Dear design office,

We supply motion equipment to builders of spray booths, who fit it into their own lines. Several of them want a floor-mounted, six-axis painting robot arm for furniture and metal cabinets. We expect to take 300 a year, at about €12,000 each without the control cabinet.

It should carry a 6 kg spray gun, with the gun's centre of mass up to 100 mm ahead of the tool flange and 50 mm off its axis. Reach is 1,950 mm from the base axis to the wrist centre. The base must turn through at least 290°, between hard stops. To paint inside cabinets, the arm must enter a 200 mm round opening 700 mm deep. The three main axes should reach 130°/s and the wrist axes 200°/s, with repeatability of ±0.2 mm.

Paints are water-based and the booths are not explosive zones, but overspray settles everywhere and is washed off, so we need IP65. When power fails, the arm must hold its pose, and it must know its position on restart. The builders clip the gun's hoses to the outside. Their fitters must be able to change the robot's own cables on site without separating the joints. A small hoist puts the arm in place, so keep it below 200 kg.

These interfaces are fixed:
- tool flange ISO 9409-1-50-4-M6;
- floor plate with eight M12 threads, at (±180, ±135) and (±135, ±180) mm from the base axis;
- our 220 V servo cabinet, with two 40-pin size 16B plugs, one for power and brakes and one for encoders.

We understand that you mill, turn, cut and bend sheet, weld, paint and assemble in house, and buy from foundries, forges, gear cutters, plastics and rubber moulders, extruders and electronics assemblers.

Kind regards,
Purchasing, booth equipment

The designer's answer:

**What the booth asks of each axis**

1. **Link lengths.** J2 stands 175 mm ahead of J1. The lower arm is 850 mm. The wrist centre lies 925 mm ahead of J3 and 175 mm above it, which is 941 mm in a straight line. Stretched out, that gives 175 + 850 + 941 = 1,966 mm. J3 turns 78° upward, which brings the wrist within about 1° of that line.

2. **Holding loads.** The gun alone puts 58.9 N × 2.01 m = 118 N m on J2. With the arm's own weight I estimate 530 N m at J2 and 165 N m at J3, both still to be tested. The gun's centre of mass is 215 mm ahead of the wrist centre and 50 mm aside, 221 mm in a straight line, so J4 and J5 see up to 59 N × 0.221 m = 13.0 N m from it. J6 sees 59 N × 0.05 m = 2.9 N m.

**Where the motors sit**

3. **J2 without a balancer.** A coaxial 1.5 kW servo and a 121:1 cycloidal reducer are rated at 600 N m, above the 530 N m. A spring balancer would relieve them, but adds pivots that collect paint.

4. **J3's drive in the elbow.** The alternative is a motor at the shoulder with a parallel rod. It would take 6.9 kg × 9.81 × 0.85 m = 58 N m off J2, but the rod and its pivots would work in the spray. The 58 N m is already part of J2's estimated 530 N m, of 600 N m rated, so a 750 W servo and a 126:1 reducer go into the elbow, rated at 240 N m.

5. **J1's motor beside its axis.** A coaxial motor would block the middle of the base, where the cables need to rise. The servo therefore stands 98 mm behind the axis. It drives a hollow 32.54:1 reducer through 21 and 77 teeth, 119:1 in all. Each gear's teeth are thinned by 0.03 mm. At full reach they add 0.06 / 77 / 32.54 × 1,966 = 0.05 mm of play, on top of the reducer's own lost motion.

6. **A slim forearm.** J4's 200 W motor stays in the elbow and drives a hollow strain wave unit by belt, 80:1 in all. The J5 and J6 motors could also sit there, with two nested shafts about 0.8 m long. Placed in the fork instead, they cost J3 only 1.28 kg × 9.81 × 0.77 m = 9.7 N m, so they go in the fork. They lie across it side by side, pointing opposite ways, each with a belt under its own cover. The largest section, over fork and covers, fits a 172 mm circle. The flange stands 900 mm ahead of the elbow's front.

7. **Wrist reducers.** J5 has an 80:1 strain wave unit rated at 18 N m. J6 has a 100:1 unit rated at 5.4 N m, reached through a mitre pair on the J5 axis.

**What carries the load**

8. **Iron below, aluminium above.** Base and turret do not load J2, so they are ductile iron. Lower arm, elbow and fork do, so they are A356 aluminium, heat treated to T6.

9. **A closed box for the lower arm.** It hangs beside the turret, and its middle plane is 173 mm from the forearm's. The load therefore twists it, and a closed section resists that. At mid-length it is 166 × 76 mm, with 8 mm side walls and 7 mm flat walls. J2's peak of 1,500 N m over about 139 cm³ gives 11 MPa there. Beside the hubs the walls are cut open for the cables, so those sections are to be tested.

10. **Hard stops.** J1 to J3 meet polyurethane buffers 2° beyond their ranges. The front stop of J2 takes the most force: (1,500 + 530) N m / 0.086 m = 23.6 kN from torque and weight alone, without the arm's swing. The arm's wall is 14 mm thick there, and the turret's horn that carries the buffer spreads into a wide foot. J2's rear stop takes 2,030 N m / 0.159 m = 12.8 kN, but on a wall of only 8 mm.

**Leads inside, paint outside**

11. **Cable route.** An external cable package would gather overspray and widen the forearm. All motor leads rise through J1 in a 45 mm bore. Those for J3 to J6 roll in braided loops round J2 and J3, and those for J5 and J6 go on through J4. Hand holes beside both arm hubs let a fitter lay each loop with the joint together.

12. **Sealing.** Rubber V-rings close J1 to J4, and lip seals close the wrist. Covers sit metal to metal on 1.5 mm nitrile sponge squeezed to 1 mm, so the screws cannot over-compress it.

13. **Power loss.** Every motor has a spring-applied brake. J2's gives 15 × 121 = 1,815 N m. Encoders are absolute, and a lithium cell behind the rear plate keeps their turn counts.

**Making 300 a year**

The price rules out casting and pressing dies that 300 arms a year would have to pay for. It also favours repeated parts: one servo type for J1 and J2, one for J5 and J6, one wrist cover used twice and one wrist pulley used four times.

- Base, turret, lower arm, elbow, fork and cast covers: sand cast, with 1.1° draft and machining stock on their seats, then milled and painted.
- Forearm: drawn 96 × 5 mm tube, butt welded to two turned flanges that are finished after welding. Two milled 6061 pads for the hose clips are welded on top.
- Collar, tilting body, nose, J5 bearing cap, J6 bearing sleeve and pulleys: 6061, turned or milled.
- Shafts, trunnion, J1 cable sleeve and tool flange: C45, turned and blackened.
- J1 gears: 16MnCr5, hobbed, case-hardened, bores ground.
- Brackets, motor plates, hub caps and base hatch: laser-cut sheet.
- Gaskets: cut from self-adhesive sponge. J4 cable guide: turned acetal.
- Battery board: from an electronics assembler.
- Bought: servos, reducers, bearings, belts, mitre gears, seals, buffers, connectors and screws.

**Assembly and service**

1. Bolt the J1 reducer under the turret, lower both onto the base, and fit the cable sleeve and J1 motor.
2. Fit the J2 reducer and motor, then the lower arm.
3. Build the elbow on the bench. The J4 belt is hung before its motor goes in, and is checked through an M20 port. Bolt the elbow to the arm.
4. Draw in the harness from the base and lay its loops through the hand holes.
5. Build the wrist on the bench, then bolt on tube and wrist.
6. Join the wrist's leads at four M12 plugs behind the elbow's rear cover.
7. Grease, connect the earth leads, close the covers and zero the axes on their drilled marks.

**Check against the brief**

- Payload and gun offset: to be tested, since J2 (530 of 600 N m) and J3 (165 of 240 N m) rest on estimates. Before release, both loads must be worked out from the links' masses and centres; above 600 N m, J2 needs a larger reducer. The gun takes 13.0 of 36 N m at J4, 13.0 of 18 N m at J5 and 2.9 of 5.4 N m at J6, before the wrist's own weight.
- Reach: met, 1,966 mm of the 1,950 mm asked.
- Base swing: met, 330° where 290° is the least.
- Opening: met by the bare arm, 172 mm across for the 200 mm hole and 900 mm long for its 700 mm depth. Not yet shown with hoses.
- Speed: met, the least asked being 130°/s for J1 to J3 and 200°/s for the wrist. J1 and J2 148°/s, J3 150°/s, J4 and J5 222°/s, J6 360°/s.
- Repeatability: to be tested against ±0.2 mm, once the reducers' lost motion at full reach is worked out.
- IP65: to be tested.
- Mass: 160 kg specified. A sum by links suggests 175 kg, so it is to be weighed; both are below 200 kg.
- Holding and restart: met by brakes and absolute encoders. J2's brake holds 1,815 N m against 530 N m, and J3's 4 × 126 = 504 N m against 165 N m. J5's is the tightest: 0.32 × 80 = 25.6 N m, nearly twice the gun's 13.0 N m, and the short wrist adds little.
- Cable change with joints together: provided for; to be tested with a fitter.
- Hoses: met, with four M6 threads on the arm, four M8 on the elbow and four M6 on the forearm. On a plain tube the hoses would have to be strapped round it, so it carries two pads, 260 mm apart, with the arm's thread spacing. Their faces lie 62 mm from the J4 axis, which leaves 86 − 62 = 24 mm for clip and hose inside the 172 mm circle. Before release, they must be tried with hoses in a 200 mm opening.
- Flange, floor bolts, connectors and 220 V: met, with four M6 on a 50 mm circle, eight 14 mm holes over the M12 threads, two 40-pin 16B plugs and 220 V servos.
- Price: not costed. Made and bought parts and the assembly work must be priced and summed against €12,000 before release. Sand castings, laser-cut plates and repeated parts serve it.

Weak spots I accept:
- J2 has only about 12% in hand at full stretch, provided that the estimate holds.
- J6 at 360°/s takes its motor to its 6,000 rpm limit. That motor also turns with J5, so J6 gives up about 2°/s when both run flat out.
- The turret is hard to feed in the mould. The first castings are X-rayed at the horn, the far lifting rib and the J2 bulkhead.
- The arm has no explosion protection, so solvent paints are excluded.

One I do not accept:
- A front-stop crash at full torque brings the arm's wall to an estimated 130 MPa, against 165 MPa yield. At the rear stop the thinner wall comes to 130 × 12.8 / 23.6 × (14 / 8)² = 216 MPa, which is beyond yield. Both figures are to be tested, and the buffer is renewed after a crash. An arm that arrives at 148°/s strikes harder still, and could break and hit someone. Safe stops for J2 are therefore missed. Before any arm is released, both J2 stops must be resized to take that blow unbroken at full speed and payload, and all six stops of J1 to J3 crash-tested. The energy of the swing, the buffers' travel and force, and the horn, bracket and arm walls that carry them have to be worked out for it. The model still has the J2 stops as they were before this resizing.

design.py (build123d, millimetres) builds the pieces and their assembly, and ends with product, the parts list, where each made piece names the folder of its shop programs. Its other words: bodies: what moves as one, the first standing still; joins: how the copies of a body hold; joints: a tree, each at 0 in the pose drawn; stops: copies that meet at the end of a range; couples: gears, screws, belts and cables; cables: drawn only; order: each copy with the way it comes from, and how far; show: about six seconds of the product at work; stands: false if it is held, hung or bolted down; mounted: what a wall, door or bench holds; yearly: how many are made in a year; spec: the ratings, loads, sizes and flows of such a product; drives: what moves each axis; tools: tool points with their payload; unit: two parts of one bought reducer or screw. Part 1 of 5:

FILE: design.py
import math
from functools import cache
from typing import NamedTuple

from build123d import *


# ---------------------------------------------------------------- axes and pose
SHOULDER_X, SHOULDER_H = -175, 540
ARM_L, ELBOW_RISE, FOREARM_L, TOOL_L = 850, 175, 925, 115
ARM_LEAN, FOREARM_DIP, WRIST_DIP = 14.5, 19.1, 45
J1_RANGE, J2_RANGE, J3_RANGE = (-165, 165), (-75, 135), (-78, 76.5)

# Link frames: X to the rear, Y up, Z across, toward the motor covers.
WORLD = Location()
TURRET = Rot(90, 0, 0)
SHOULDER = TURRET * Pos(SHOULDER_X, SHOULDER_H)
ARM = SHOULDER * Rot(0, 0, -ARM_LEAN)
ARM_TOP = ARM * Pos(0, ARM_L)
ELBOW = ARM_TOP * Rot(0, 0, ARM_LEAN + FOREARM_DIP)
FORK = ELBOW * Pos(-FOREARM_L, ELBOW_RISE)
TILT = FORK * Rot(0, 0, WRIST_DIP)
FLIP, FORWARD, REARWARD = Rot(180, 0, 0), Rot(0, -90, 0), Rot(0, 90, 0)
ROLL = ELBOW * Pos(0, ELBOW_RISE) * FORWARD  # Z runs forward along J4, from over J3
TOOL = TILT * FORWARD  # Z runs from the wrist centre to the flange


def up(z):
    return Pos(0, 0, z)


def polar(r, angle):
    return r * math.cos(math.radians(angle)), r * math.sin(math.radians(angle))


def ring(d, count, first=0):
    return [polar(d / 2, first + 360 * k / count) for k in range(count)]


def grid(xs, ys):
    return [(x, y) for x in xs for y in ys]


# ---------------------------------------------------------------- shop standards
DRAFT = math.tan(math.radians(1.1))  # cast walls lean by this much
STOCK, BLEND_R, LEAD = 3, 8, 0.5  # machining stock and blends on castings; lead-in chamfer of seats
OUT_RECESS = 3  # centres the output flange of a cycloidal reducer
PRESS, SMALL_PRESS, SLIP = 0.01, 0.007, 0.02  # interference of bearing rings, and of the 8 mm bores (k5); play round an outer ring that is left free
DOWEL_PLAY = 1  # each way along a dowel's slot
FLOAT = 0.5  # under a support bearing's outer ring, so that the reducer alone sets the axis's end position
GASKET_T, GASKET_GAP = 1.5, 1  # closed-cell nitrile sponge, self-adhesive; metal meets metal when it is squeezed by a third
GASKET_BAND, STOP_LAND = 7, 1.5  # the rebate under a flat cover; the land round each screw of a cast one
CORD, CORD_GROOVE = 2, (1.5, 2.8)  # O-ring, and its groove's depth and width
THICK_CORD, THIN_CORD = 1.5, 1  # O-rings round a pilot
THICK_CRUSH, THIN_CRUSH = 1.4 * THICK_CORD, 1.4 * THIN_CORD  # the chamfers that squeeze them by a fifth
SEAL_LEAD = (3.7, 4)  # the 25 degree cone by which a shaft enters a lip seal, DIN 3760: off the diameter, length
V_RING_H, V_RING_W, V_RING_SEAT, V_RING_TRACK, V_GROOVE_W = 6.5, 7, 6, 10, 8  # V-ring type L: section, fitted width, length of its seat, face over the seat, groove
PITCH = {2: 0.4, 3: 0.5, 4: 0.7, 5: 0.8, 6: 1, 8: 1.25, 10: 1.5, 12: 1.75, 16: 1.5, 20: 1.5}
CLEARANCE = {2: 2.4, 3: 3.4, 4: 4.5, 5: 5.5, 6: 6.6, 8: 9, 10: 11, 12: 14}
HEAD_D = {2: 3.8, 3: 5.5, 4: 7, 5: 8.5, 6: 10, 8: 13, 10: 16}  # ISO 4762
HEX_KEY = {2: 1.5, 3: 2.5, 4: 3, 5: 4, 6: 5, 8: 6, 10: 8}
COUNTERBORE = {3: 6.5, 4: 8, 5: 10, 6: 11, 8: 15, 10: 18, 12: 26}
WASHER = {8: (8.4, 16, 1.6), 10: (10.5, 20, 2)}  # ISO 7089
TOOTHED_WASHER, LUG_T = (5.3, 10, 0.6), 1  # DIN 6798 A, under each earth lug
EARTH_GRIP, EARTH_SPOT_D = TOOTHED_WASHER[2] + LUG_T, 16
OVERRUN = 2  # degrees from the end of an axis's range to its buffer


class Bolts(NamedTuple):
    """A screwed joint: its face (Z toward the heads), the holes on it, thread, screw length, clamped thickness, and the pitch if it is fine."""
    face: Location
    spots: list
    m: int
    length: float
    grip: float = 0
    fine: float = 0

    @property
    def pitch(self):
        return self.fine or PITCH[self.m]

    @property
    def thread(self):
        return math.ceil(self.length - self.grip + 1.5 * self.pitch)

    def places(self, frame=WORLD, z=0):
        return [frame.inverse() * self.face * Pos(x, y, z) for x, y in self.spots]


class Seat(NamedTuple):
    """A machined round recess: its mouth (Z out of the metal), diameter, depth and lead-in."""
    face: Location
    d: float
    deep: float
    lead: float = LEAD


class Dowel(NamedTuple):
    """A pin that clocks a joint. It is pressed in under the face, or with side 1 over it; the face's X points along the joint's radius."""
    face: Location
    d: float = 6
    length: float = 12
    side: int = -1

    @property
    def place(self):
        """Its free end stays 1 clear of the floor of the hole that it slips into."""
        return self.face * up(-self.length / 2 + (1 if self.side > 0 else 0))


class Buffer(NamedTuple):
    """A polyurethane buffer with a stud."""
    d: float
    h: float
    m: int
    stud: float

    def on(self, face):
        return Bolts(face, [(0, 0)], self.m, self.stud)


SMALL_BUFFER, LARGE_BUFFER = Buffer(25, 15, 6, 10), Buffer(30, 20, 8, 12)


GREASE_FLANGE, GREASE_KEY, GREASE_SPOT = (14, 3), 5, (18, 1.5)  # flanged screw plug M10 x 1, and the spot face on which it seals


def plugged(face, spots=((0, 0),)):
    """Grease ports that are tapped right through a wall."""
    return Bolts(face, spots, 10, 8, fine=1)


def zero_mark(frame, angle, r, z):
    """A drilled mark on a rim. Each axis has two, which lie in line at its zero; the encoder's count within one turn gives the rest."""
    return Seat(frame * Rot(0, 0, angle) * Pos(r, 0, z) * REARWARD, 3, 1.5, 0)


# ---------------------------------------------------------------- bought drive units
class Servo(NamedTuple):
    frame: float
    pilot: float
    pilot_h: float
    circle: float
    screw: int
    flange: float
    shaft: float
    shaft_l: float
    collar: float
    stator_l: float
    brake_l: float
    encoder_l: float
    key: float = 0

    @property
    def spots(self):
        return ring(self.circle, 4 if self.frame > 40 else 2, 45)

    @property
    def flat(self):
        return self.shaft / 2 - (1 if self.shaft > 10 else 0.5)


SERVO_130 = Servo(130, 110, 6, 145, 8, 12, 22, 55, 16, 97, 28, 38, 6)
SERVO_80 = Servo(80, 70, 3, 90, 6, 8, 19, 35, 10, 68, 28, 25, 6)
SERVO_60 = Servo(60, 50, 3, 70, 5, 7, 14, 30, 5, 50, 25, 20)
SERVO_40 = Servo(40, 30, 2.5, 46, 4, 5, 8, 25, 4, 47, 26, 18)


class Reducer(NamedTuple):
    """Z runs toward the output, from the face that the case is bolted to."""
    pilot: float
    back: float
    flange: float
    flange_z: tuple
    body: float
    body_z: float
    out: float
    out_z: float
    hub: float
    ratio: float


RV_J1 = Reducer(182, -14, 222, (0, 20), 182, 52, 150, 62, 72, 32.54)
RV_J2 = Reducer(151, -14, 183, (0, 18), 151, 36, 128, 44, 36, 121)
RV_J3 = Reducer(110, -12, 133, (0, 15), 110, 34, 94, 42, 30, 126)
SW_J4 = Reducer(90, -12, 110, (0, 8), 92, 30, 78, 34, 38, 50)
SW_J5 = Reducer(70, -6, 90, (-6, 0), 70, 17, 48, 22, 10, 80)
SW_J6 = Reducer(36, -2, 55, (0, 22), 55, 22, 38, 25, 14, 100)
CAM_W, J5_OPENING, J5_HOLLOW = 6, 40, 20  # a wave generator's width; J5's unit is open at the back and hollow at the output

# ---------------------------------------------------------------- harness
class Lane(NamedTuple):
    """A cable's diameter and its place in the bundle."""
    d: float
    angle: float
    outside: bool = False

    @property
    def at(self):
        return polar(BUNDLE_D / 2 + (self.d if self.outside else -self.d) / 2, self.angle)


BUNDLE_D, BUSH_SPREAD, BUSH_L, BUSH_TIGHT = 19, 1.25, 16, 1.04  # the eight leads past J2; a bush holds each cable in a hole of its own
LANES = {  # axis: power and brake, encoder
    1: (Lane(8, 270, True), Lane(5, 222, True)), 2: (Lane(8, 90, True), Lane(5, 138, True)), 3: (Lane(6.5, 0), Lane(5, 54)),
    4: (Lane(6, 180), Lane(5, 230)), 5: (Lane(5, 273), Lane(4, 311)), 6: (Lane(5, 97), Lane(4, 135)),
}
EARTH_D, WRIST_LANES, WRIST_SLACK, BRAID_D, BUSH_LIP = 4, ring(14, 4, 45), 28, BUNDLE_D + 1, 2
CLAMP_W, CLAMP_T, CLAMP_REACH = 12, 2, 18  # rubber-lined clip DIN 3016-1, 19/12
CLAMP_RING = Pos(-CLAMP_REACH, 0, BUNDLE_D / 2 + CLAMP_T)

# ---------------------------------------------------------------- base
FOOT_W, FOOT_R, FOOT_H = 420, 45, 18
FLOOR_SPOTS = grid((-180, 180), (-135, 135)) + grid((-135, 135), (-180, 180))
CORNER_PAD_W, CORNER_PAD_H = 112, 2
FLOOR_BOLTS = Bolts(WORLD, FLOOR_SPOTS, 12, 0, FOOT_H + CORNER_PAD_H - 1.5)
FLOOR_DOWELS = [Seat(Pos(x, y) * FLIP, 10, 10, 0) for x, y in ((-160, -160), (160, 160))]
RELIEF_W, RELIEF_H = 130, 3
DRUM_R, DRUM_H, DRUM_WALL, DRUM_RIM_R = 183, 265, 6, 174
BOX_START, BOX_X, BOX_W, BOX_H, BOX_WALL = 100, 314, 210, 252, 6
PANEL_X, PANEL_W, PANEL_H, PANEL_R, PANEL_T, PANEL_Z, PANEL_LEDGE = 294, 184, 206, 10, 6, 136, 18
DECK_H, DECK_T, DECK_BOSS_R, DECK_TAPER_R, DECK_UNDER = 156, 9, 80, 120, 141
WINDOW_X, WINDOW_Z, WINDOW_SIZE, WINDOW_PAD = 192, 78, (62, 80), (112, 84)  # the cables' way into the drum
STOP_X, STOP_TOP, LUG_R, LUG_W, LUG_Y = (187, 234), 295, 206, 28, (268, 306)  # the J1 stop is cast with the base, and its lug with the turret
J1_BUFFER_R, J1_BUFFER_H = 199, 281.5
HATCH_D, HATCH_T, HATCH_OPENING, HATCH_LEDGE = 330, 2, 294, 15
VENT_D, DECK_VENTS, HOOD_VENTS = 7, ring(270, 4, 70), [(125, -75), (125, 75)]  # join the sealed rooms
SLEEVE_D, SLEEVE_BORE, SLEEVE_TOP, SLEEVE_FLANGE_D, SLEEVE_FLANGE_T = 55, 45, 301, 88, 5
SLEEVE_PILOT, SLEEVE_NECK = (58, 5), (50, 43)  # diameter and end, from the flange; the seal's track passes the pilot's seat untouched
PANEL = Pos(PANEL_X, 0, PANEL_Z) * REARWARD * Rot(0, 0, 90)  # X across, Y up, Z outward
PLUG_SPOTS, PLUG_CUTOUT, PLUG_FLANGE, PLUG_H, PLUG_LEVERS = [(-35, -24), (35, -24)], (35, 86), (43, 113, 4), 29, (57, 122)  # heavy-duty connector, size 16B
BOARD_SIZE, BOARD_AT, BOARD_STANDOFF, BOARD_HOLES = (44, 84, 1.6), (0, 60), 8, grid((-18, 18), (-38, 38))
BRACKET_SIZE, BRACKET_HOLES, BUSH_D, GROMMET_BORE = (58, 104, 4), [(0, -44), (0, 44)], 48, 38
BOARD_LEAD_AT, CELL_HOLDER_HOLES = (14, -24), [(-15, -23.2), (-3, 23.2)]
BOARD = PANEL * Pos(*BOARD_AT, -BOARD_STANDOFF) * Rot(0, 0, -90) * FLIP
WINDOW = Pos(WINDOW_X, 0, WINDOW_Z) * REARWARD
HATCH_SEAT = Seat(FLIP, HATCH_D + 2, 8, 0)
DECK_SEAT = Seat(up(DECK_H + OUT_RECESS), RV_J1.out, OUT_RECESS)
SLEEVE_SEAT = Seat(up(DECK_UNDER) * FLIP, SLEEVE_PILOT[0], DECK_H - DECK_UNDER, THICK_CRUSH)
HATCH = up(HATCH_SEAT.deep) * FLIP
SLEEVE = up(DECK_UNDER)
HATCH_REBATE = Seat(HATCH, HATCH_OPENING + 2 * GASKET_BAND, GASKET_GAP, 0)
HATCH_BOLTS = Bolts(HATCH, ring(317, 12, 15), 4, 8, HATCH_T)
PANEL_BOLTS = Bolts(PANEL, grid((-85, 85), (-92, 0, 92)) + grid((0,), (-96, 96)), 5, 14, PANEL_T)
PLUG_BOLTS = [Bolts(PANEL * Pos(*at, PANEL_T), grid((-16, 16), (-51.5, 51.5)), 4, 10, PLUG_FLANGE[2]) for at in PLUG_SPOTS]
PLATE_EARTH_BOLTS = [Bolts(PANEL * Pos(-62, 74, PANEL_T), [(0, 0)], 5, 8, EARTH_GRIP), Bolts(PANEL * Pos(-62, 50) * Rot(0, 0, 90) * FLIP, [(0, 0)], 5, 8, EARTH_GRIP)]  # outside, inside
BASE_EARTH_BOLTS = Bolts(WINDOW * Pos(-55, 0, 2) * Rot(0, 0, -90), grid((-28, 0, 28), (0,)), 5, 8, EARTH_GRIP)  # one for each lead
WINDOW_BOLTS = Bolts(WINDOW, BRACKET_HOLES, 5, 12, BRACKET_SIZE[2])
BOARD_BOLTS = Bolts(BOARD, BOARD_HOLES, 3, 6, BOARD_SIZE[2])
J1_BUFFERS = [SMALL_BUFFER.on(Rot(0, 0, s * (180 - J1_RANGE[1] - OVERRUN)) * Pos(J1_BUFFER_R, -s * (LUG_W / 2 + SMALL_BUFFER.h), J1_BUFFER_H) * Rot(-90 * s, 0, 0)) for s in (1, -1)]
DRAIN_Z, DRAIN_R, DRAIN_BEAD = (DECK_UNDER + DECK_H) / 2, 183.5, 24  # J1's old grease leaves by the reducer's own bore, round the sleeve's neck, and along a level drilling in the deck
DRAIN_BORE, DRAIN_STEP, DRAIN_FLANGE, DRAIN_KEY, DRAIN_SPOT_D = 9, 95, (19, 4), 6, 22  # the drilling narrows at this depth, under the reducer; its plug, M14 x 1.5
J1_DRAIN = Bolts(Pos(0, DRAIN_R, DRAIN_Z) * Rot(-90, 0, 0), [(0, 0)], 14, 12, fine=1.5)
SLEEVE_BOLTS = Bolts(SLEEVE * FLIP, ring(76, 4, 45), 5, 12, SLEEVE_FLANGE_T)

# ---------------------------------------------------------------- turret and J1
DISC_R, DISC_LOW, DISC_TOP, DISC_CROWN, DISC_WALL = 184, 266, 318, 7, 7
SKIRT_LIP_R, J1_SPIGOT_R = 168, 173  # the V-ring's groove under the disc
HOOD_W, HOOD_WALL, HOOD_FRONT_R, HOOD_NOSE_X, HOOD_NOSE_R, HOOD_CORNER_R = 196, 7, 176, 247, 140, 66
HOOD_SLOPE, HOOD_THROUGH, HOOD_START, HOOD_CHIN = 21, (190, 443), -55, ((166, 318), (252, 378))
HOOD_NECK_R = 180.5  # closes the hood between the disc and its chin
HOOD_TIERS = [(0, 2), (8, 3), (14, 11), (19, 36)]  # height over the seat, inset
COVER_WALL = 4.5
RIB_X, RIB_W, RIB_TOP, RIB_END, EYE_Z, EYE_FACE = -16, 30, 432, 160, 143, 125  # faced for the 30 collar of an eye bolt DIN 580 M12
RIB_FAR, J2_BUFFER_Z = -194, (-177, -162)  # the rib's far end carries J2's rear buffer, a horn under the barrel the front one
PAD_X, PAD_Y, PAD_SIZE, PAD_Z, PAD_HOLES = 86, 408, (76, 44), 108, grid((-27, 27), (-8, 8))
J1_FACE, J1_RING_R, J1_ROOF, J1_FLOOR, J1_MOTOR_FACE = 218, 113, 280, 294, 296
FEED_W, FEED_LOW = 22, 274  # a rib under the floor, through which the lifting rib feeds it and the J1 bearing's boss in the mould
MODULE, PINION_Z, WHEEL_Z, BACKLASH = 2, 21, 77, 0.03
J1_OFFSET = MODULE * (PINION_Z + WHEEL_Z) / 2
PINION_L, PINION_FACE, PINION_HUB, POCKET_R, POCKET_FLOOR = 40, 24, 34, 29, 228
WHEEL_FACE, WHEEL_WEB, WHEEL_BORE, WHEEL_RECESS, WHEEL_LOW, J1_HOLLOW = 18, 8, 70, 130, 243, 57
J1_BEARING, J1_BEARING_Z, J1_BEARING_BOSS_R = (65, 85, 10), 267, 50  # 6813, over the centre gear
RETAINER_D, RETAINER_T = 28, 2
J1_UNIT = up(J1_FACE) * FLIP
J1_MOTOR = Pos(J1_OFFSET, 0, J1_MOTOR_FACE) * FLIP * Rot(0, 0, 90)
PINION = J1_MOTOR * up(SERVO_130.collar)
WHEEL = up(WHEEL_LOW) * Rot(0, 0, 90 / WHEEL_Z)
HOOD = TURRET * Pos(*HOOD_THROUGH) * Rot(0, 0, -HOOD_SLOPE) * Rot(-90, 0, 0)
J1_SEAT = Seat(J1_UNIT, RV_J1.pilot, 1 - RV_J1.back)
J1_MOTOR_SEAT = Seat(J1_MOTOR * FLIP, SERVO_130.pilot, SERVO_130.pilot_h + 1, THICK_CRUSH)
J1_SEAL_SEAT = Seat(up(J1_ROOF) * FLIP, 72, 8)
J1_BEARING_SEAT = Seat(up(J1_BEARING_Z) * FLIP, J1_BEARING[1] + SLIP, J1_BEARING[2] + FLOAT)
J1_CASE_BOLTS = Bolts(J1_UNIT, ring(204, 8, 22.5), 8, 35, RV_J1.flange_z[1])
J1_OUT_BOLTS = Bolts(J1_UNIT * up(RV_J1.out_z), ring(118, 8, 22.5), 10, 30, DECK_H - DECK_UNDER)
J1_DOWEL = Dowel(J1_OUT_BOLTS.face * Pos(-59, 0))
J1_MOTOR_BOLTS = Bolts(J1_MOTOR * FLIP, SERVO_130.spots, 8, 20, SERVO_130.flange)
WHEEL_BOLTS = Bolts(WHEEL, ring(84, 6), 5, 16, WHEEL_WEB)
PINION_BOLT = Bolts(PINION * up(PINION_L), [(0, 0)], 6, 16, RETAINER_T)
HOOD_BOLTS = Bolts(HOOD, grid((-232, -115), (-86, 86)) + grid((30,), (-58, 58)), 4, 12, 4 + GASKET_GAP)
PAD_TAPS = Bolts(TURRET * Pos(PAD_X, PAD_Y, PAD_Z), PAD_HOLES, 8, 9)
POST_L = 28
BRACKET_STUDS = Bolts(up(J1_MOTOR_FACE), BRACKET_HOLES, 5, 8)
BRACKET_BOLTS = Bolts(BRACKET_STUDS.face * up(POST_L), BRACKET_STUDS.spots, 5, 12, BRACKET_SIZE[2])
J1_BUSHES = [joint.face * up(BRACKET_SIZE[2] / 2) * turn * up(-BUSH_L / 2) for joint, turn in ((WINDOW_BOLTS, FLIP * Rot(0, 0, -90)), (BRACKET_BOLTS, Rot(0, 0, 90)))]
HOOD_CLAMP_BOLT = Bolts(Pos(-8, 79, 466) * Rot(0, 0, 90), [(0, 0)], 5, 10, CLAMP_T)
EYE_TAPS = Bolts(Pos(RIB_X, 0, RIB_TOP), [(0, -EYE_Z), (0, EYE_Z)], 12, 20)

# ---------------------------------------------------------------- shoulder and J2
BARREL_END, SPIGOT_H, SPIGOT_WALL, MOUTH_L = -114, V_RING_SEAT, 2.5, 15
J2_R, J2_ROOM_R, J2_SPIGOT_R, J2_COVER_Z = 107, 99, 100, 104
LOBE_AT, LOBE_R, LOBE_BLEND = (45, -100), 61, 58
J2_COVER_TIERS = [(0, 0.5), (48, 1.5), (85, 26)]
RIDGE_AT, RIDGE_R, RIDGE_END = polar(103, 38), 16, -75
HORN_AT, HORN_TILT, HORN_SIZE, HORN_Z = (-190, 384.5), 28, (36, 32), (-180, -88)
CHIN, CHIN_END = [(-194, 345), (-120, 335), (-120, 460), (-226, 460), (-212, 377)], -102  # the hollow corner that carries the horn
HORN_FOOT_H, HORN_FOOT_FLARE = 24, 12  # the horn spreads into the chin
HORN = TURRET * Pos(HORN_AT) * Rot(0, 0, HORN_TILT)
J2_BUFFERS = [LARGE_BUFFER.on(frame * up(z) * Rot(-90, 0, 0)) for frame, z in zip((TURRET * Pos(RIB_X, RIB_TOP), HORN), J2_BUFFER_Z)]
J2_FACE, J2_MOTOR_FACE, J2_WINDOW = -30, 10, (-88, -54)
J2_POCKET, MOTOR_ROOM_WALL = -6, 6
J2_UNIT = SHOULDER * up(J2_FACE) * FLIP
J2_MOTOR = SHOULDER * up(J2_MOTOR_FACE) * Rot(0, 0, 24) * FLIP
J2_COVER = SHOULDER * up(J2_COVER_Z + GASKET_GAP)
J2_SEAT = Seat(J2_UNIT, RV_J2.pilot, 1 - RV_J2.back)
J2_MOTOR_SEAT = Seat(J2_MOTOR * FLIP, SERVO_130.pilot, J2_MOTOR_FACE - J2_FACE - J2_SEAT.deep, THICK_CRUSH)
J2_CASE_BOLTS = Bolts(J2_UNIT, ring(168, 16, 11.25), 8, 30, RV_J2.flange_z[1])
J2_DRAW_BOLT = Bolts(J2_MOTOR * up(SERVO_130.shaft_l), [(0, 0)], 6, 30, 19)
J2_MOTOR_BOLTS = Bolts(J2_MOTOR * FLIP, SERVO_130.spots, 8, 25, SERVO_130.flange)
J2_COVER_BOLTS = Bolts(SHOULDER * up(J2_COVER_Z), [polar(98, a) for a in (0, 69, 180)] + [(-2, -122), (62, -149)], 5, 30, 20)
J2_SCALLOPS, SCALLOP_W = (0, 69, 180, 210, 290), 11.5  # the ways in which the screws' recesses open
J1_GREASE = plugged(up(J1_FLOOR - GREASE_SPOT[1]), grid((-18,), (-60, 60)))  # inlet and vent
J2_GREASE = Bolts(SHOULDER * Rot(0, 0, 204) * Pos(J2_R + 2, 0, -8) * REARWARD, [(0, 0)], 8, 9)
J1_MARK, J2_MARK = -38, 80
TURRET_MARKS = [zero_mark(WORLD, J1_MARK, DISC_R, 288)._replace(d=8), zero_mark(SHOULDER, J2_MARK, J2_R, -95)._replace(d=6, deep=3)]
BASE_MARK = zero_mark(WORLD, J1_MARK, DRUM_R, DRUM_H - 6)

# ---------------------------------------------------------------- lower arm
ARM_NEAR, ARM_FAR, ARM_WALL, ARM_EDGE_R = -135, -211, 7, 12
ARM_PARTING, ARM_COLLAR = (ARM_NEAR + ARM_FAR) / 2, BARREL_END - V_RING_W
ARM_FRONT, ARM_BACK, ARM_BLEND, HUB_FILLET = (-860, 444, 850), (-1123, 426, 1277), 200, 14  # the bow's arcs: centre and radius
STRIKE = ARM * Rot(0, 0, -J2_RANGE[1] - OVERRUN) * SHOULDER.inverse() * HORN * Pos(0, LARGE_BUFFER.h)  # where the arm meets J2's front buffer, Y into the wall
STRIKE_WALL, STRIKE_R = 14, 200  # the wall swells inward there, to this thickness and on this radius
J3_R, J3_ROOM_R, J3_SPIGOT_R, J3_FACE = 85, 77, 79, -17
CAP_T, CAP_LAP, CAP_SCREWS, CAP_SCREW_INSET, CAP_GASKET = 3, 18, 10, 6, (10.5, 16)  # a cap closes a hub's cup and the hand hole beside it; its gasket lies between these insets
HAND_HOLE_R, CAP_RIM_T, PORT_Z, PORT_H, PORT_R, PORT_EDGE = 12, 5, -165, 34, 10, 2.5  # the ports' edges are rounded for the braid
ARM_CLAMPS, ARM_EARTH_AT, ARM_BOSS_Z = [(44, 140, 180), (28, 730, 35)], (5, 148), -158  # under the hand holes; a clip's third number turns it


class Hub(NamedTuple):
    frame: Location
    r: float
    room_r: float
    boss_r: float
    cup_r: float
    cap_r: float
    unit: Reducer
    face: float
    floor: float
    slot: tuple  # degrees between which the near wall is open for the cable loop; elsewhere it ties the cup to the box
    hand_hole: tuple  # in the far wall, over that slot's end: the radius that it leaves round the cup, the angles of its corners there, and its two other corners
    ports: tuple  # windows in the cup's wall, through which the loop is led round and seen: width, angles

    @property
    def hole(self):
        r, (first, last), corners = self.hand_hole
        return [(*at, HAND_HOLE_R) for at in (polar(r + HAND_HOLE_R, first), *corners, polar(r + HAND_HOLE_R, last))] + [(0, 0, -r)]

    @property
    def cap(self):
        return [(x, y, r + CAP_LAP) for x, y, r in self.hole[:-1]] + [(0, 0, self.cap_r)]

    @property
    def cap_seat(self):
        return self.frame * up(ARM_FAR + CAP_T)

    @property
    def out_seat(self):
        return Seat(self.frame * up(self.face + OUT_RECESS), self.unit.out, OUT_RECESS)


LOW_HUB = Hub(ARM, J2_SPIGOT_R + V_RING_TRACK, J2_ROOM_R, 71, 61, 80, RV_J2, J2_FACE - RV_J2.out_z, 14, (92, 234), (74, (45, 122), [(66, 152), (-8, 152)]), (56, (180, 270, 0)))
TOP_HUB = Hub(ARM_TOP, J3_SPIGOT_R + V_RING_TRACK, J3_ROOM_R + 1, 52, 44.5, 66, RV_J3, J3_FACE - RV_J3.out_z, 12, (234, 356), (56, (245, 322), [(-4, -140), (66, -140)]), (44, (180, 90, 0)))
J2_OUT_BOLTS = Bolts(ARM * up(LOW_HUB.face) * FLIP, ring(94, 12, 15), 10, 30, LOW_HUB.floor + WASHER[10][2])
J3_OUT_BOLTS = Bolts(ARM_TOP * up(TOP_HUB.face) * FLIP, ring(70, 10), 8, 25, TOP_HUB.floor + WASHER[8][2])
HUB_BOLTS = [J2_OUT_BOLTS, J3_OUT_BOLTS]
HUB_DOWELS = [Dowel(J2_OUT_BOLTS.face * Pos(47, 0)), Dowel(J3_OUT_BOLTS.face * Rot(0, 0, 18) * Pos(35, 0))]
HUB_DRAINS = [plugged(joint.face * up(hub.floor)) for hub, joint in zip((LOW_HUB, TOP_HUB), HUB_BOLTS)]  # old grease leaves on the output side
ARM_CLAMP_BOLTS = [Bolts(ARM * Pos(x, y, ARM_BOSS_Z) * Rot(0, 0, turn) * FLIP, [(0, 0)], 5, 10, CLAMP_T) for x, y, turn in ARM_CLAMPS]
ARM_EARTH_BOLT = Bolts(ARM * Pos(*ARM_EARTH_AT, ARM_BOSS_Z) * FLIP * Rot(0, 0, -90), [(0, 0)], 5, 10, EARTH_GRIP)
ARM_HOSE_TAPS = Bolts(ARM * Pos(70, 430, ARM_FAR) * FLIP, grid((0,), (-90, -50, 50, 90)), 6, 9)  # for the clips of the gun's hoses
HOSE_PADS = ARM_HOSE_TAPS.spots[:2], ARM_HOSE_TAPS.spots[2:]  # a clip's two threads share one pad, which one chill covers
J3_RIB_ANGLE, J3_RIB_W, J3_RIB_R, J3_RIB_END = 55, 24, 120, -112  # J3's stop: a rib on the elbow runs between two lugs on the arm
J3_LUG_X, J3_LUG_W, J3_LUG_END, J3_BUFFER_R, J3_BUFFER_Z, J3_EAR_Z = (91, 120), 22, -84, 106, -98, (-180, -124)
J3_LUGS = [(ARM_TOP * Rot(0, 0, J3_RIB_ANGLE + end + s * OVERRUN) * Pos(0, s * (J3_RIB_W / 2 + SMALL_BUFFER.h)), s) for end, s in zip(J3_RANGE, (-1, 1))]  # the faces, and the side on which the metal lies
J3_BUFFERS = [SMALL_BUFFER.on(face * Pos(J3_BUFFER_R, 0, J3_BUFFER_Z) * Rot(90 * s, 0, 0)) for face, s in J3_LUGS]
J3_MARK = 270
ARM_MARKS = [zero_mark(hub.frame, angle, hub.r, ARM_COLLAR - 3.5) for hub, angle in ((LOW_HUB, J2_MARK), (TOP_HUB, J3_MARK))]

# ---------------------------------------------------------------- elbow, J3 and J4
ELBOW_W, ELBOW_LOW, ELBOW_TOP, ELBOW_CHAMFER, ELBOW_WALL = 134, 102, (245, 250), 13, 6
ELBOW_FRONT, ELBOW_REAR, NOSE_R, NOSE_CONE = 140, 98, 69, 36
WEB_NEAR, WEB_FRONT, WEB_REAR = 48, -122, 82
TOP_LUG_X, TOP_LUG_W, TOP_LUG_L, TOP_LUG_Y, TOP_LUG_BLEND = (-88, 42), 16, 82, 257, 6
J3_COVER_Z, J3_COVER_TIERS = 88, [(0, 0), (45, 0.9), (56, 11)]
REAR_COVER_H, BULGE_H, BULGE_D = 12, 29, 104
J3_MOTOR_FACE, J3_WINDOW = 15, (-60, -36)
J4_FACE, J4_BULKHEAD, J4_BEARING = 72, 60, (95, 120, 13)  # bearing 6819, 35 ahead of the reducer's own
WEB_POCKET = (-76, 112)
COLLAR_Z, COLLAR_RECESS, COLLAR_FLOOR = (143, 168), 78, 8
J4_SPIGOT_R = 57
BELT_PITCH, BELT_W, BELT_T, BELT_LINE = 5, 9, 1.7, 0.57  # HTD 5M
PULLEY_W, PULLEY_RIM, GROOVE_D, GROOVE_DEEP = 10, 3, 3.2, 2.1
TOOTH_TIP_R = 0.5  # clears the root of the belt's teeth, ISO 13050 H5M
J4_TEETH, J4_CENTRES, J4_BELT_Z, J4_HOLLOW = (20, 32), 54.2, J4_BULKHEAD - 10, 29  # belt 240-5M
J4_INPUT_BEARING, J4_INPUT_SEATS, J4_INPUT_STEP = (40, 52, 7), (-7, 22), 3  # the reducer's hollow shaft runs in a sealed 6808 in its case and one in its output, which keep the grease in
POST_SPOTS, J4_PLATE_T = [(-36, -8), (36, -8)], 5
GUIDE_D, GUIDE_BORE, GUIDE_END, GUIDE_FLANGE = 28, 24, J4_BULKHEAD - 23, (48, 4)
PLUG_PLATE_X, PLUG_PLATE_T, PLUG_PLATE_SCREWS, J4_BUSH_D = 52, 3, 52, 25  # clamps the wrist's leads on the J4 axis, and turns their plugs to the rear opening
WRIST_SOCKET_D, WRIST_SOCKET_FLANGE, WRIST_SOCKET_NUT, WRIST_PLUG_L = 16, (18, 3), (19, 3), 52  # M12 connectors, slim enough to be drawn through the joints
WRIST_SOCKET_SPOTS = ring(74, 5, -18)[:4]  # a finger's room round each coupling ring; the J4 motor lies where the fifth would be
PLUG_PLATE = ELBOW * Pos(PLUG_PLATE_X, ELBOW_RISE) * REARWARD
J3_UNIT = ELBOW * up(J3_FACE) * FLIP
J3_MOTOR = ELBOW * up(J3_MOTOR_FACE) * Rot(0, 0, 180) * FLIP
J3_COVER = ELBOW * up(J3_COVER_Z + GASKET_GAP)
REAR = ELBOW * Pos(ELBOW_REAR, (ELBOW_LOW + ELBOW_TOP[1]) / 2) * REARWARD
J4_UNIT = ROLL * up(J4_FACE)
J4_PLATE = ROLL * up(J4_BULKHEAD - POST_L - J4_PLATE_T)
J4_MOTOR = J4_PLATE * Pos(0, -J4_CENTRES) * Rot(0, 0, -90)
COLLAR = J4_UNIT * up(SW_J4.out_z)
J3_SEAT = Seat(J3_UNIT, RV_J3.pilot, 1 - RV_J3.back)
J3_MOTOR_SEAT = Seat(J3_MOTOR * FLIP, SERVO_80.pilot, J3_MOTOR_FACE - J3_FACE - J3_SEAT.deep, THIN_CRUSH)
J4_BEARING_SEAT = Seat(ROLL * up(ELBOW_FRONT), J4_BEARING[1] - PRESS, J4_BEARING[2] + FLOAT)
J4_RECESS = Seat(ROLL * up(ELBOW_FRONT), SW_J4.flange + 4, ELBOW_FRONT - J4_FACE, 0)
J4_SEAT = Seat(J4_UNIT, SW_J4.pilot, J4_FACE - J4_BULKHEAD)
J3_CASE_BOLTS = Bolts(J3_UNIT, ring(122, 16, 11.25), 5, 25, RV_J3.flange_z[1])
J3_DRAW_BOLT = Bolts(J3_MOTOR * up(SERVO_80.shaft_l), [(0, 0)], 6, 40, 29)
J3_MOTOR_BOLTS = Bolts(J3_MOTOR * FLIP, SERVO_80.spots, 6, 18, SERVO_80.flange)
J3_COVER_BOLTS = Bolts(ELBOW * up(J3_COVER_Z), ring(154, 4), 5, 25, 15)
REAR_BOLTS = Bolts(REAR, grid((-53, 53), (-60, 60)), 5, 16, 6)
J4_CASE_BOLTS = Bolts(J4_UNIT, ring(101, 8, 22.5), 4, 16, SW_J4.flange_z[1])
J4_OUT_BOLTS = Bolts(COLLAR, ring(62, 8, 22.5), 5, 16, COLLAR_FLOOR)
GUIDE_BOLTS = Bolts(COLLAR * up(COLLAR_FLOOR), ring(39, 3), 3, 10, GUIDE_FLANGE[1])
POST_STUDS = Bolts(ROLL * up(J4_BULKHEAD) * FLIP, [(x, -y) for x, y in POST_SPOTS], 5, 8)
J4_PLATE_BOLTS = Bolts(POST_STUDS.face * up(POST_L), POST_STUDS.spots, 5, 12, J4_PLATE_T)
J4_MOTOR_BOLTS = Bolts(J4_MOTOR * FLIP, SERVO_60.spots, 5, 12, SERVO_60.flange)
J3_GREASE = Bolts(ELBOW * Pos(0, -J3_R - 2, 3) * Rot(90, 0, 0), [(0, 0)], 8, 9)
TOP_TAPS = Bolts(ELBOW * Pos(0, TOP_LUG_Y) * Rot(-90, 0, 0), grid(TOP_LUG_X, (-25, 25)), 8, 10)  # for the gun's valves, or a third lifting eye
BELT_PORT = Bolts(ELBOW * Pos(4 - J4_BELT_Z, ELBOW_RISE - J4_CENTRES / 2, -ELBOW_W / 2) * FLIP, [(0, 0)], 20, ELBOW_WALL)  # the J4 belt is guided and its tension read through it
BELT_PLUG_FLANGE, BELT_PLUG_KEY = (25, 3), 8
J4_MARK = 180
ELBOW_MARKS = [zero_mark(ELBOW, J3_MARK, J3_R, BARREL_END + 6), zero_mark(ROLL, J4_MARK, ELBOW_W / 2, ELBOW_FRONT - 6)]
COLLAR_MARK = zero_mark(ROLL, J4_MARK, NOSE_R, COLLAR_Z[0] + 8)
J4_DOWEL = Dowel(COLLAR * Pos(31, 0), side=1)
PLUG_PLATE_BOLTS = Bolts(PLUG_PLATE, ring(2 * PLUG_PLATE_SCREWS, 2), 5, 12, PLUG_PLATE_T)
ELBOW_CLAMP_BOLT = Bolts(PLUG_PLATE * Pos(PLUG_PLATE_SCREWS, 18, -62), [(0, 0)], 5, 12, CLAMP_T)
WRIST_SOCKETS = [PLUG_PLATE * Pos(at) * FLIP for at in WRIST_SOCKET_SPOTS]
J4_BUSH = PLUG_PLATE * up((PLUG_PLATE_T + BUSH_L) / 2) * FLIP * Rot(0, 0, -90)
CLAMPS = [joint.face for joint in (HOOD_CLAMP_BOLT, *ARM_CLAMP_BOLTS, ELBOW_CLAMP_BOLT)]

# ---------------------------------------------------------------- forearm
TUBE_D, TUBE_WALL, TUBE_SPIGOT = 96, 5, 3
WELD_NECK, WELD_BACKING = 20, 5  # the tube is butt welded to a neck on each flange, away from the screws, and the bead dressed flush
REAR_FLANGE, FRONT_FLANGE = (132, 12), (120, 10)
FORK_R, FORK_H, FORK_W, FORK_BLEND, FORK_L, FORK_NECK = 58, 100, 96, 30, 244, (172, 224)
SLOT_W, SLOT_END, SLOT_R = 64, 124, 20
BAY_X, BAY_H, BAY_R, FORK_BORE = (131, 207), 86, 4, 56
FORK_BUSH_X = 223
WRIST_COVER_L, WRIST_COVER_WALL = 222, 3.6
WRIST_COVER_TIERS, CROWN_TIERS = [(0, 0), (12, 0.3), (15.5, 1.5), (17.2, 4.5)], [(10, 0), (17.2, 6), (27, 12), (29.2, 16)]
CROWN_L, CROWN_CORNER, CROWN_R, CROWN_H, CROWN_BLEND = 192, 22, 48, 72, 2  # the raised keyhole over pulley and belt
WRIST_COVER_RAMP = [(140, 29.2), (166, 17), (WRIST_COVER_L, 7)]
WRIST_TEETH, WRIST_CENTRES, WRIST_MOTOR_Y, WRIST_BELT_Z = 16, 155, 21, 55.5  # belts 390-5M
WRIST_MOTOR_X, WRIST_BELT_ANGLE = math.sqrt(WRIST_CENTRES ** 2 - WRIST_MOTOR_Y ** 2), -math.degrees(math.asin(WRIST_MOTOR_Y / WRIST_CENTRES))
LEDGE_X, LEDGE_SIZE, LEDGE_Z, WRIST_PLATE_T = 193, (16, 34), 36, 5
J5_FACE, J5_BEARING = -40, (50, 65, 7)  # bearing 6810, whose bore the trunnion's seal track passes freely
J5_CAP_D, J5_CAP_T, J5_CAP_BOSS, J5_CAP_SPIGOT, J5_CAP_SHOULDER = 88, 2, 60, 3, 1  # carries the J5 input shaft beside its pulley
J5_CAP_RING, J5_CAP_GROOVE = 45, (2, 1.15)  # its O-ring's bore; the groove's width and depth
TRUNNION_SEAL, J5_SEAL = (45, 55, 7), (70, 78, 5)
TUBE_REAR = ROLL * up(COLLAR_Z[1])
TUBE_FRONT = FORK * Pos(FORK_L, 0) * REARWARD
TUBE_L = FOREARM_L - FORK_L - COLLAR_Z[1] - REAR_FLANGE[1] - FRONT_FLANGE[1] - 2 * WELD_NECK
TUBE_PAD_H, TUBE_PAD_R = 14, 8  # welded on top of the tube, for the clips of the gun's hoses
TUBE_PADS = [TUBE_REAR * Pos(0, TUBE_D / 2 + TUBE_PAD_H, REAR_FLANGE[1] + WELD_NECK + TUBE_L / 2 + z) * Rot(-90, 0, 0) for z in (-130, 130)]
TUBE_HOSE_TAPS = Bolts(TUBE_PADS[0], grid((0,), (-20, 20)), 6, 9)  # spaced as on the lower arm, for the same clips
CHEEKS = [FORK * FLIP, FORK]  # the J5 side and the J6 side
J5_UNIT = FORK * up(J5_FACE)
WRIST_MOTORS = [side * Pos(WRIST_MOTOR_X, -WRIST_MOTOR_Y, LEDGE_Z) * Rot(0, 0, -90) for side in CHEEKS]
FORK_SEAT = Seat(TUBE_FRONT, COLLAR_RECESS, TUBE_SPIGOT + 1, THIN_CRUSH)
J5_RECESS = Seat(CHEEKS[0] * up(FORK_W / 2), SW_J5.flange + 1, FORK_W / 2 + J5_FACE, 0)
J5_SEAT = Seat(J5_UNIT * FLIP, SW_J5.body, -J5_FACE - SLOT_W / 2, THIN_CRUSH)
J5_BEARING_SEAT = Seat(FORK * up(FORK_W / 2), J5_BEARING[1] - PRESS, J5_BEARING[2] + FLOAT)
J5_PASSAGE = Seat(FORK * up(FORK_W / 2), TRUNNION_SEAL[1], (FORK_W - SLOT_W) / 2, 0)
TUBE_REAR_BOLTS = Bolts(TUBE_REAR, ring(116, 12, 15), 6, 25, REAR_FLANGE[1])
TUBE_FRONT_BOLTS = Bolts(TUBE_FRONT, ring(109, 12, 15), 5, 20, FRONT_FLANGE[1])
TUBE_DOWELS = [Dowel(joint.face * Pos(math.hypot(*joint.spots[0]), 0), 4, 10) for joint in (TUBE_REAR_BOLTS, TUBE_FRONT_BOLTS)]
J5_MARK = 270
FORK_MARK = zero_mark(FORK, J5_MARK, FORK_R, -SLOT_W / 2 - 4)
WRIST_COVER_BOLTS = [Bolts(side * up(FORK_W / 2), [(-51.5, 0)] + grid((100, 214), (-43, 43)), 4, 12, 4 + GASKET_GAP) for side in CHEEKS]
LEDGE_BOLTS = [Bolts(side * Pos(LEDGE_X, -WRIST_MOTOR_Y, LEDGE_Z), [(0, -10), (0, 10)], 4, 12, WRIST_PLATE_T) for side in CHEEKS]
WRIST_MOTOR_BOLTS = [Bolts(motor * FLIP, [(x, -y) for x, y in SERVO_40.spots], 4, 10, SERVO_40.flange) for motor in WRIST_MOTORS]
J5_CASE_BOLTS = Bolts(J5_UNIT * FLIP, ring(80, 6, WRIST_BELT_ANGLE), 4, 16, J5_CAP_T - SW_J5.back)  # through cap and case; one head stands between the belt's strands

# ---------------------------------------------------------------- wrist
BODY_W, BODY_R, BODY_FRONT, BODY_REAR, BODY_CORNER, BODY_BLEND = 60, 50, (66, 98), (75, 66), 5, 7
NOSE_D, NOSE_END, NOSE_FLANGE, NOSE_STEP, NOSE_SEAL = 60, 101, (92, 6), 92, (38, 50, 7)
NOSE_RING, BODY_EDGE = (42, 1), 4  # the ring that keeps the seal in; the body's edges are rounded, except round the nose's joint face
NOSE_REBATE = (57.8, 0.75)  # squeezes an O-ring by a quarter against that face
FLANGE_D, FLANGE_T, FLANGE_RECESS, FLANGE_CIRCLE, FLANGE_DOWEL = 63, 10, (31.5, 6), 50, 6  # ISO 9409-1-50-4-M6
FLANGE_FLOOR, FLANGE_PILOT = 14, (14, 2)

TRUNNION_PILOT, TRUNNION_SHOULDER, TRUNNION_LIP, CARTRIDGE_D, CARTRIDGE_COLLAR = 24, 26.5, (54, 1), 22, 3
CARTRIDGE_GAP, CARTRIDGE_RING = 0.3, 30  # the J6 sleeve ends short of the reducer, and an O-ring of this bore presses its collar onto the body
SMALL_BEARING, SHAFT_BEARINGS = (8, 16, 5), (22, 43)  # bearings 688
MITRE_TEETH, MITRE_MODULE, MITRE_FACE, MITRE_BACK, MITRE_HUB, MITRE_BORE, MITRE_SCREW = 20, 1, 4.5, 20, 16, 6, 16
SHAFT_Z, SHAFT_COLLAR, CLIP = (7, 61), 10.5, (7.6, 10.5, 0.8)  # circlip DIN 471 8
J5_SHAFT_BEARINGS, J5_END_PLAY, J5_CAM_Z, J5_SHAFT_FLANGE = (13, 43.5), 0.3, 36, (26, 3)  # one 688 in the body and one in the cap, with the wave generator between them
BEARING_D, BEARING_W, BEARING_SHOULDER = SMALL_BEARING[1] + SLIP, SMALL_BEARING[2], SMALL_BEARING[1] - 2
J5_SHAFT = CHEEKS[0]
J6_UNIT = TOOL * up(BODY_FRONT[0])
TOOL_FLANGE = J6_UNIT * up(SW_J6.out_z)
TRUNNION_RECESS = Seat(TILT * up(BODY_W / 2), TRUNNION_SEAL[0] + 1, BODY_W / 2 - TRUNNION_SHOULDER)  # takes the trunnion's lead-in past the seal's lip
TRUNNION_SEAT = Seat(TILT * up(TRUNNION_SHOULDER), TRUNNION_PILOT, TRUNNION_SHOULDER + CARTRIDGE_D / 2 + 0.5)
J5_CLEARING = Seat(TILT * FLIP * up(BODY_W / 2), J5_SEAL[1], BODY_W / 2 + J5_FACE + SW_J5.body_z + 2)
J5_OUT_SEAT = Seat(J5_CLEARING.face * up(-J5_CLEARING.deep), SW_J5.out, SW_J5.out_z - SW_J5.body_z - 2)
J5_SHAFT_SEAT = Seat(J5_OUT_SEAT.face * up(-J5_OUT_SEAT.deep), BEARING_D, BEARING_W + J5_END_PLAY)
J6_SEAT = Seat(J6_UNIT, SW_J6.pilot, CARTRIDGE_COLLAR - SW_J6.back)
CARTRIDGE_SEAT = Seat(J6_UNIT * up(-J6_SEAT.deep), CARTRIDGE_D, BODY_FRONT[0] - J6_SEAT.deep - 2)
J5_OUT_BOLTS = Bolts(TILT * up(J5_FACE + SW_J5.out_z), [polar(17, a) for a in range(-120, 121, 40)], 4, 70, 62.5)  # the J6 shaft passes where two of the nine would be
J5_CAM_BOLTS = Bolts(J5_SHAFT * up(J5_CAM_Z) * FLIP, ring(19, 4, 45), 3, 8, J5_SHAFT_FLANGE[1])
J6_CASE_BOLTS = Bolts(J6_UNIT, ring(48, 6, 30), 3, 30, SW_J6.flange_z[1])
NOSE_BOLTS = Bolts(J6_UNIT, [polar(38, a) for a in (65, 115, 245, 295)], 4, 14, NOSE_FLANGE[1])
J6_OUT_BOLTS = Bolts(TOOL_FLANGE, ring(23, 6), 3, 20, FLANGE_FLOOR)
TOOL_TAPS = Bolts(TOOL * up(TOOL_L), ring(FLANGE_CIRCLE, 4, 45), 6, 8)
NOSE_RING_BOLTS = Bolts(TOOL * up(NOSE_END), ring(55, 12, 15), 2, 5, NOSE_RING[1])
J6_DOWEL = Dowel(TOOL_FLANGE * Rot(0, 0, 30) * Pos(11.5, 0), 4, 10, side=1)
GENERATOR_BOLT = Bolts(TOOL * up(SHAFT_Z[1]), [(0, 0)], 3, 20, 13)  # draws the J6 wave generator onto its shaft
J6_MARK = 180
BODY_MARK = zero_mark(TILT, J5_MARK, BODY_R, 6 - BODY_W / 2)
NOSE_MARK, FLANGE_MARK = zero_mark(TOOL, J6_MARK, NOSE_D / 2, NOSE_END - 4), zero_mark(TOOL, J6_MARK, FLANGE_D / 2, TOOL_L - FLANGE_T / 2)


# ================================================================ outlines and features
def meet(a, ra, b, rb):
    """The point ra from a and rb from b, to the left of the way from a to b."""
    d = math.dist(a, b)
    along = (ra ** 2 - rb ** 2 + d ** 2) / (2 * d)
    ux, uy, side = (b[0] - a[0]) / d, (b[1] - a[1]) / d, math.sqrt(ra ** 2 - along ** 2)
    return a[0] + along * ux - side * uy, a[1] + along * uy + side * ux


def outline(circles, inset=0):
    """The face inside arcs (x, y, r) and their common tangents, counterclockwise; a negative r is a hollow."""
    circles = [(x, y, r - inset) for x, y, r in circles]
    normals = []
    for (x0, y0, r0), (x1, y1, r1) in zip(circles, circles[1:] + circles[:1]):
        ratio = (r0 - r1) / math.hypot(x1 - x0, y1 - y0)
        normals.append(math.atan2(y1 - y0, x1 - x0) - math.acos(ratio if abs(ratio) < 1 - 1e-10 else round(ratio)))
    edges = []
    for k, (x, y, r) in enumerate(circles):
        a, b, (nx, ny, nr) = normals[k - 1], normals[k], circles[(k + 1) % len(circles)]
        sweep = (b - a) % math.tau if r > 0 else -((a - b) % math.tau)
        points = [Vector(x + r * math.cos(t), y + r * math.sin(t)) for t in (a, a + sweep / 2, b)]
        edges.append(Edge.make_three_point_arc(*points))
        onward = Vector(nx + nr * math.cos(b), ny + nr * math.sin(b))
        if (onward - points[2]).length > 1e-3:
            edges.append(Edge.make_line(points[2], onward))
    return Face(Wire(edges))


def oblong(w, h, r, x=0, y=0):
    return [(x + i * (w / 2 - r), y + j * (h / 2 - r), r) for i, j in ((1, -1), (1, 1), (-1, 1), (-1, -1))]


def polygon(points, inset=0):
    """A counterclockwise polygon, its sides moved inward."""
    corners = []
    for before, here, after in zip(points[-1:] + points[:-1], points, points[1:] + points[:1]):
        n, m = (Vector(p[1] - q[1], q[0] - p[0]).normalized() for p, q in ((before, here), (here, after)))
        corners.append(Vector(*here) + (n + m) * (inset / (1 + n.dot(m))))
    return Face(Wire.make_polygon(corners))


def tiers(shape, levels, at=WORLD):
    """A ruled loft through one outline at several (z, inset)."""
    draw = outline if len(shape[0]) == 3 else polygon
    return Solid.make_loft([(at * up(z) * draw(shape, inset)).outer_wire() for z, inset in levels], ruled=True)


def drafted(z0, z1, parting, inset=0):
    """Levels from z0 to z1 that draw away from the parting; inset holds at the parting."""
    return [(z, inset + DRAFT * abs(z - parting)) for z in ([z0, parting, z1] if z0 < parting < z1 else [z0, z1])]


def spun(profile, at=WORLD):
    """A solid of revolution about Z through (r, z) corners; a third number rounds that corner."""
    face = Face(Wire.make_polygon([(p[0], 0, p[1]) for p in profile]))
    for r, z, *radius in profile:
        if radius:
            face = face.fillet_2d(radius[0], [face.vertices().sort_by_distance((r, 0, z))[0]])
    return at * Solid.revolve(face, 360, Axis.Z)


def rod(d, z0, z1, at=WORLD):
    return at * Solid.make_cylinder(d / 2, z1 - z0, Plane.XY.offset(z0))


def bush(bore_d, d, z0, z1):
    return spun([(bore_d / 2, z0), (d / 2, z0), (d / 2, z1), (bore_d / 2, z1)])


def slab(xs, ys, zs, at=WORLD):
    return at * Solid.make_box(xs[1] - xs[0], ys[1] - ys[0], zs[1] - zs[0], Plane((xs[0], ys[0], zs[0])))


def prism(face, z0, z1, at=WORLD):
    return at * Solid.extrude(up(z0) * face, (0, 0, z1 - z0))


def local(frame, place):
    return frame.inverse() * place


def cut(*solids):
    add(list(solids), mode=Mode.SUBTRACT)


def keep(solid):
    add(solid, mode=Mode.INTERSECT)


def bore(frame, *seats, through=0):
    for s in seats:
        r = s.d / 2
        mouth = [(r, -s.lead), (r + s.lead, 0), (r + s.lead, 2 * STOCK)] if s.lead else [(r, 2 * STOCK)]
        cut(spun([(0, -s.deep - through), (r, -s.deep - through), *mouth, (0, 2 * STOCK)], local(frame, s.face)))


def tap(frame, *joints, deep=None):
    cut(*[rod(j.m, -(deep or j.thread), 2, p) for j in joints for p in j.places(frame)])


def drill(frame, *joints, sink=0):
    """Clearance holes, counterbored for sink above the heads' seat."""
    cut(*[rod(CLEARANCE[j.m], -1, j.grip + 1, p) for j in joints for p in j.places(frame)])
    if sink:
        cut(*[rod(COUNTERBORE[j.m], j.grip, j.grip + sink, p) for j in joints for p in j.places(frame)])


def ream(frame, *dowels, side=1, through=0):
    """A dowel's hole over its face, or with side -1 under it."""
    cut(*[rod(p.d, *((-1, p.length / 2 + 1 + through) if side > 0 else (-p.length / 2, 1)), local(frame, p.face)) for p in dowels])


def dowel_slot(dowel):
    """It lies along the radius, so that the pilot alone centres the joint and the dowel only clocks it."""
    return [(x, 0, (dowel.d + SLIP) / 2) for x in (DOWEL_PLAY, -DOWEL_PLAY)]


def slot_for(frame, *dowels):
    cut(*[prism(outline(dowel_slot(p)), -1, p.length / 2 + 1, local(frame, p.face)) for p in dowels])


def bosses(frame, joint, r, z0, z1):
    return [rod(2 * r, z0, z1, p) for p in joint.places(frame)]


# ================================================================ castings
# Each has an outer form and a core, both as cast, and then its machined features.
FOOT = oblong(FOOT_W, FOOT_W, FOOT_R)
PANEL_OUTLINE = oblong(PANEL_W, PANEL_H, PANEL_R)
PANEL_OPENING = oblong(PANEL_W - 2 * PANEL_LEDGE, PANEL_H - 2 * PANEL_LEDGE, PANEL_R)
DRUM_TOP = DRUM_H + STOCK


def drum_r(z):
    return DRUM_R + DRAFT * (DRUM_H - z)


def stop_flank(x):
    """Half the stop's width: each flank lies square to the lug as that arrives."""
    at = J1_BUFFERS[0].face.position
    return at.Y + (x - at.X) * math.tan(math.radians(180 - J1_RANGE[1] - OVERRUN))


@cache
def base_form():
    with BuildPart() as form:
        add(tiers(oblong(BOX_X - BOX_START, BOX_W, 8, (BOX_X + BOX_START) / 2), drafted(FOOT_H, BOX_H, FOOT_H)))
        add(spun([(0, FOOT_H), (drum_r(FOOT_H) - 0.4, FOOT_H), (drum_r(BOX_H) - 0.4, BOX_H), (0, BOX_H)]))
        fillet(form.edges().filter_by(lambda e: e.geom_type != GeomType.LINE and e.bounding_box().size.Z > BOX_H / 2 and e.center().X < DRUM_R), BLEND_R)
        fillet(form.faces().sort_by(Axis.Z)[-1].edges(), 3)
        add(tiers(FOOT, [(-STOCK, 2.5), (FOOT_H, 0)]))
        add(spun([(0, FOOT_H - 5), (drum_r(FOOT_H) + 9, FOOT_H - 5), (drum_r(FOOT_H) + 9, FOOT_H), (drum_r(FOOT_H), FOOT_H, 8), (drum_r(DRUM_TOP), DRUM_TOP), (0, DRUM_TOP)]))
        stop = [(x, side * (stop_flank(x) + 2)) for x, side in zip((*STOP_X, *STOP_X[::-1]), (-1, -1, 1, 1))]
        add(tiers(stop, drafted(BOX_H - 2, STOP_TOP, BOX_H - 2, -0.5)))
        add(tiers(oblong(16, 2 * stop_flank(STOP_X[0]), 2, DRUM_R + 4), drafted(BOX_H - 2, DRUM_H - 1, BOX_H - 2)))
        edge, inner = FOOT_W / 2 - 6, FOOT_W / 2 - CORNER_PAD_W + 6
        pad = [(FOOT_W / 2 - FOOT_R, FOOT_W / 2 - FOOT_R, FOOT_R), (inner, edge, 6), (inner, inner, 6), (edge, inner, 6)]
        add([tiers(pad, [(FOOT_H - 1, 1), (FOOT_H + CORNER_PAD_H, 2)], Rot(0, 0, a)) for a in range(0, 360, 90)])
    return form.part
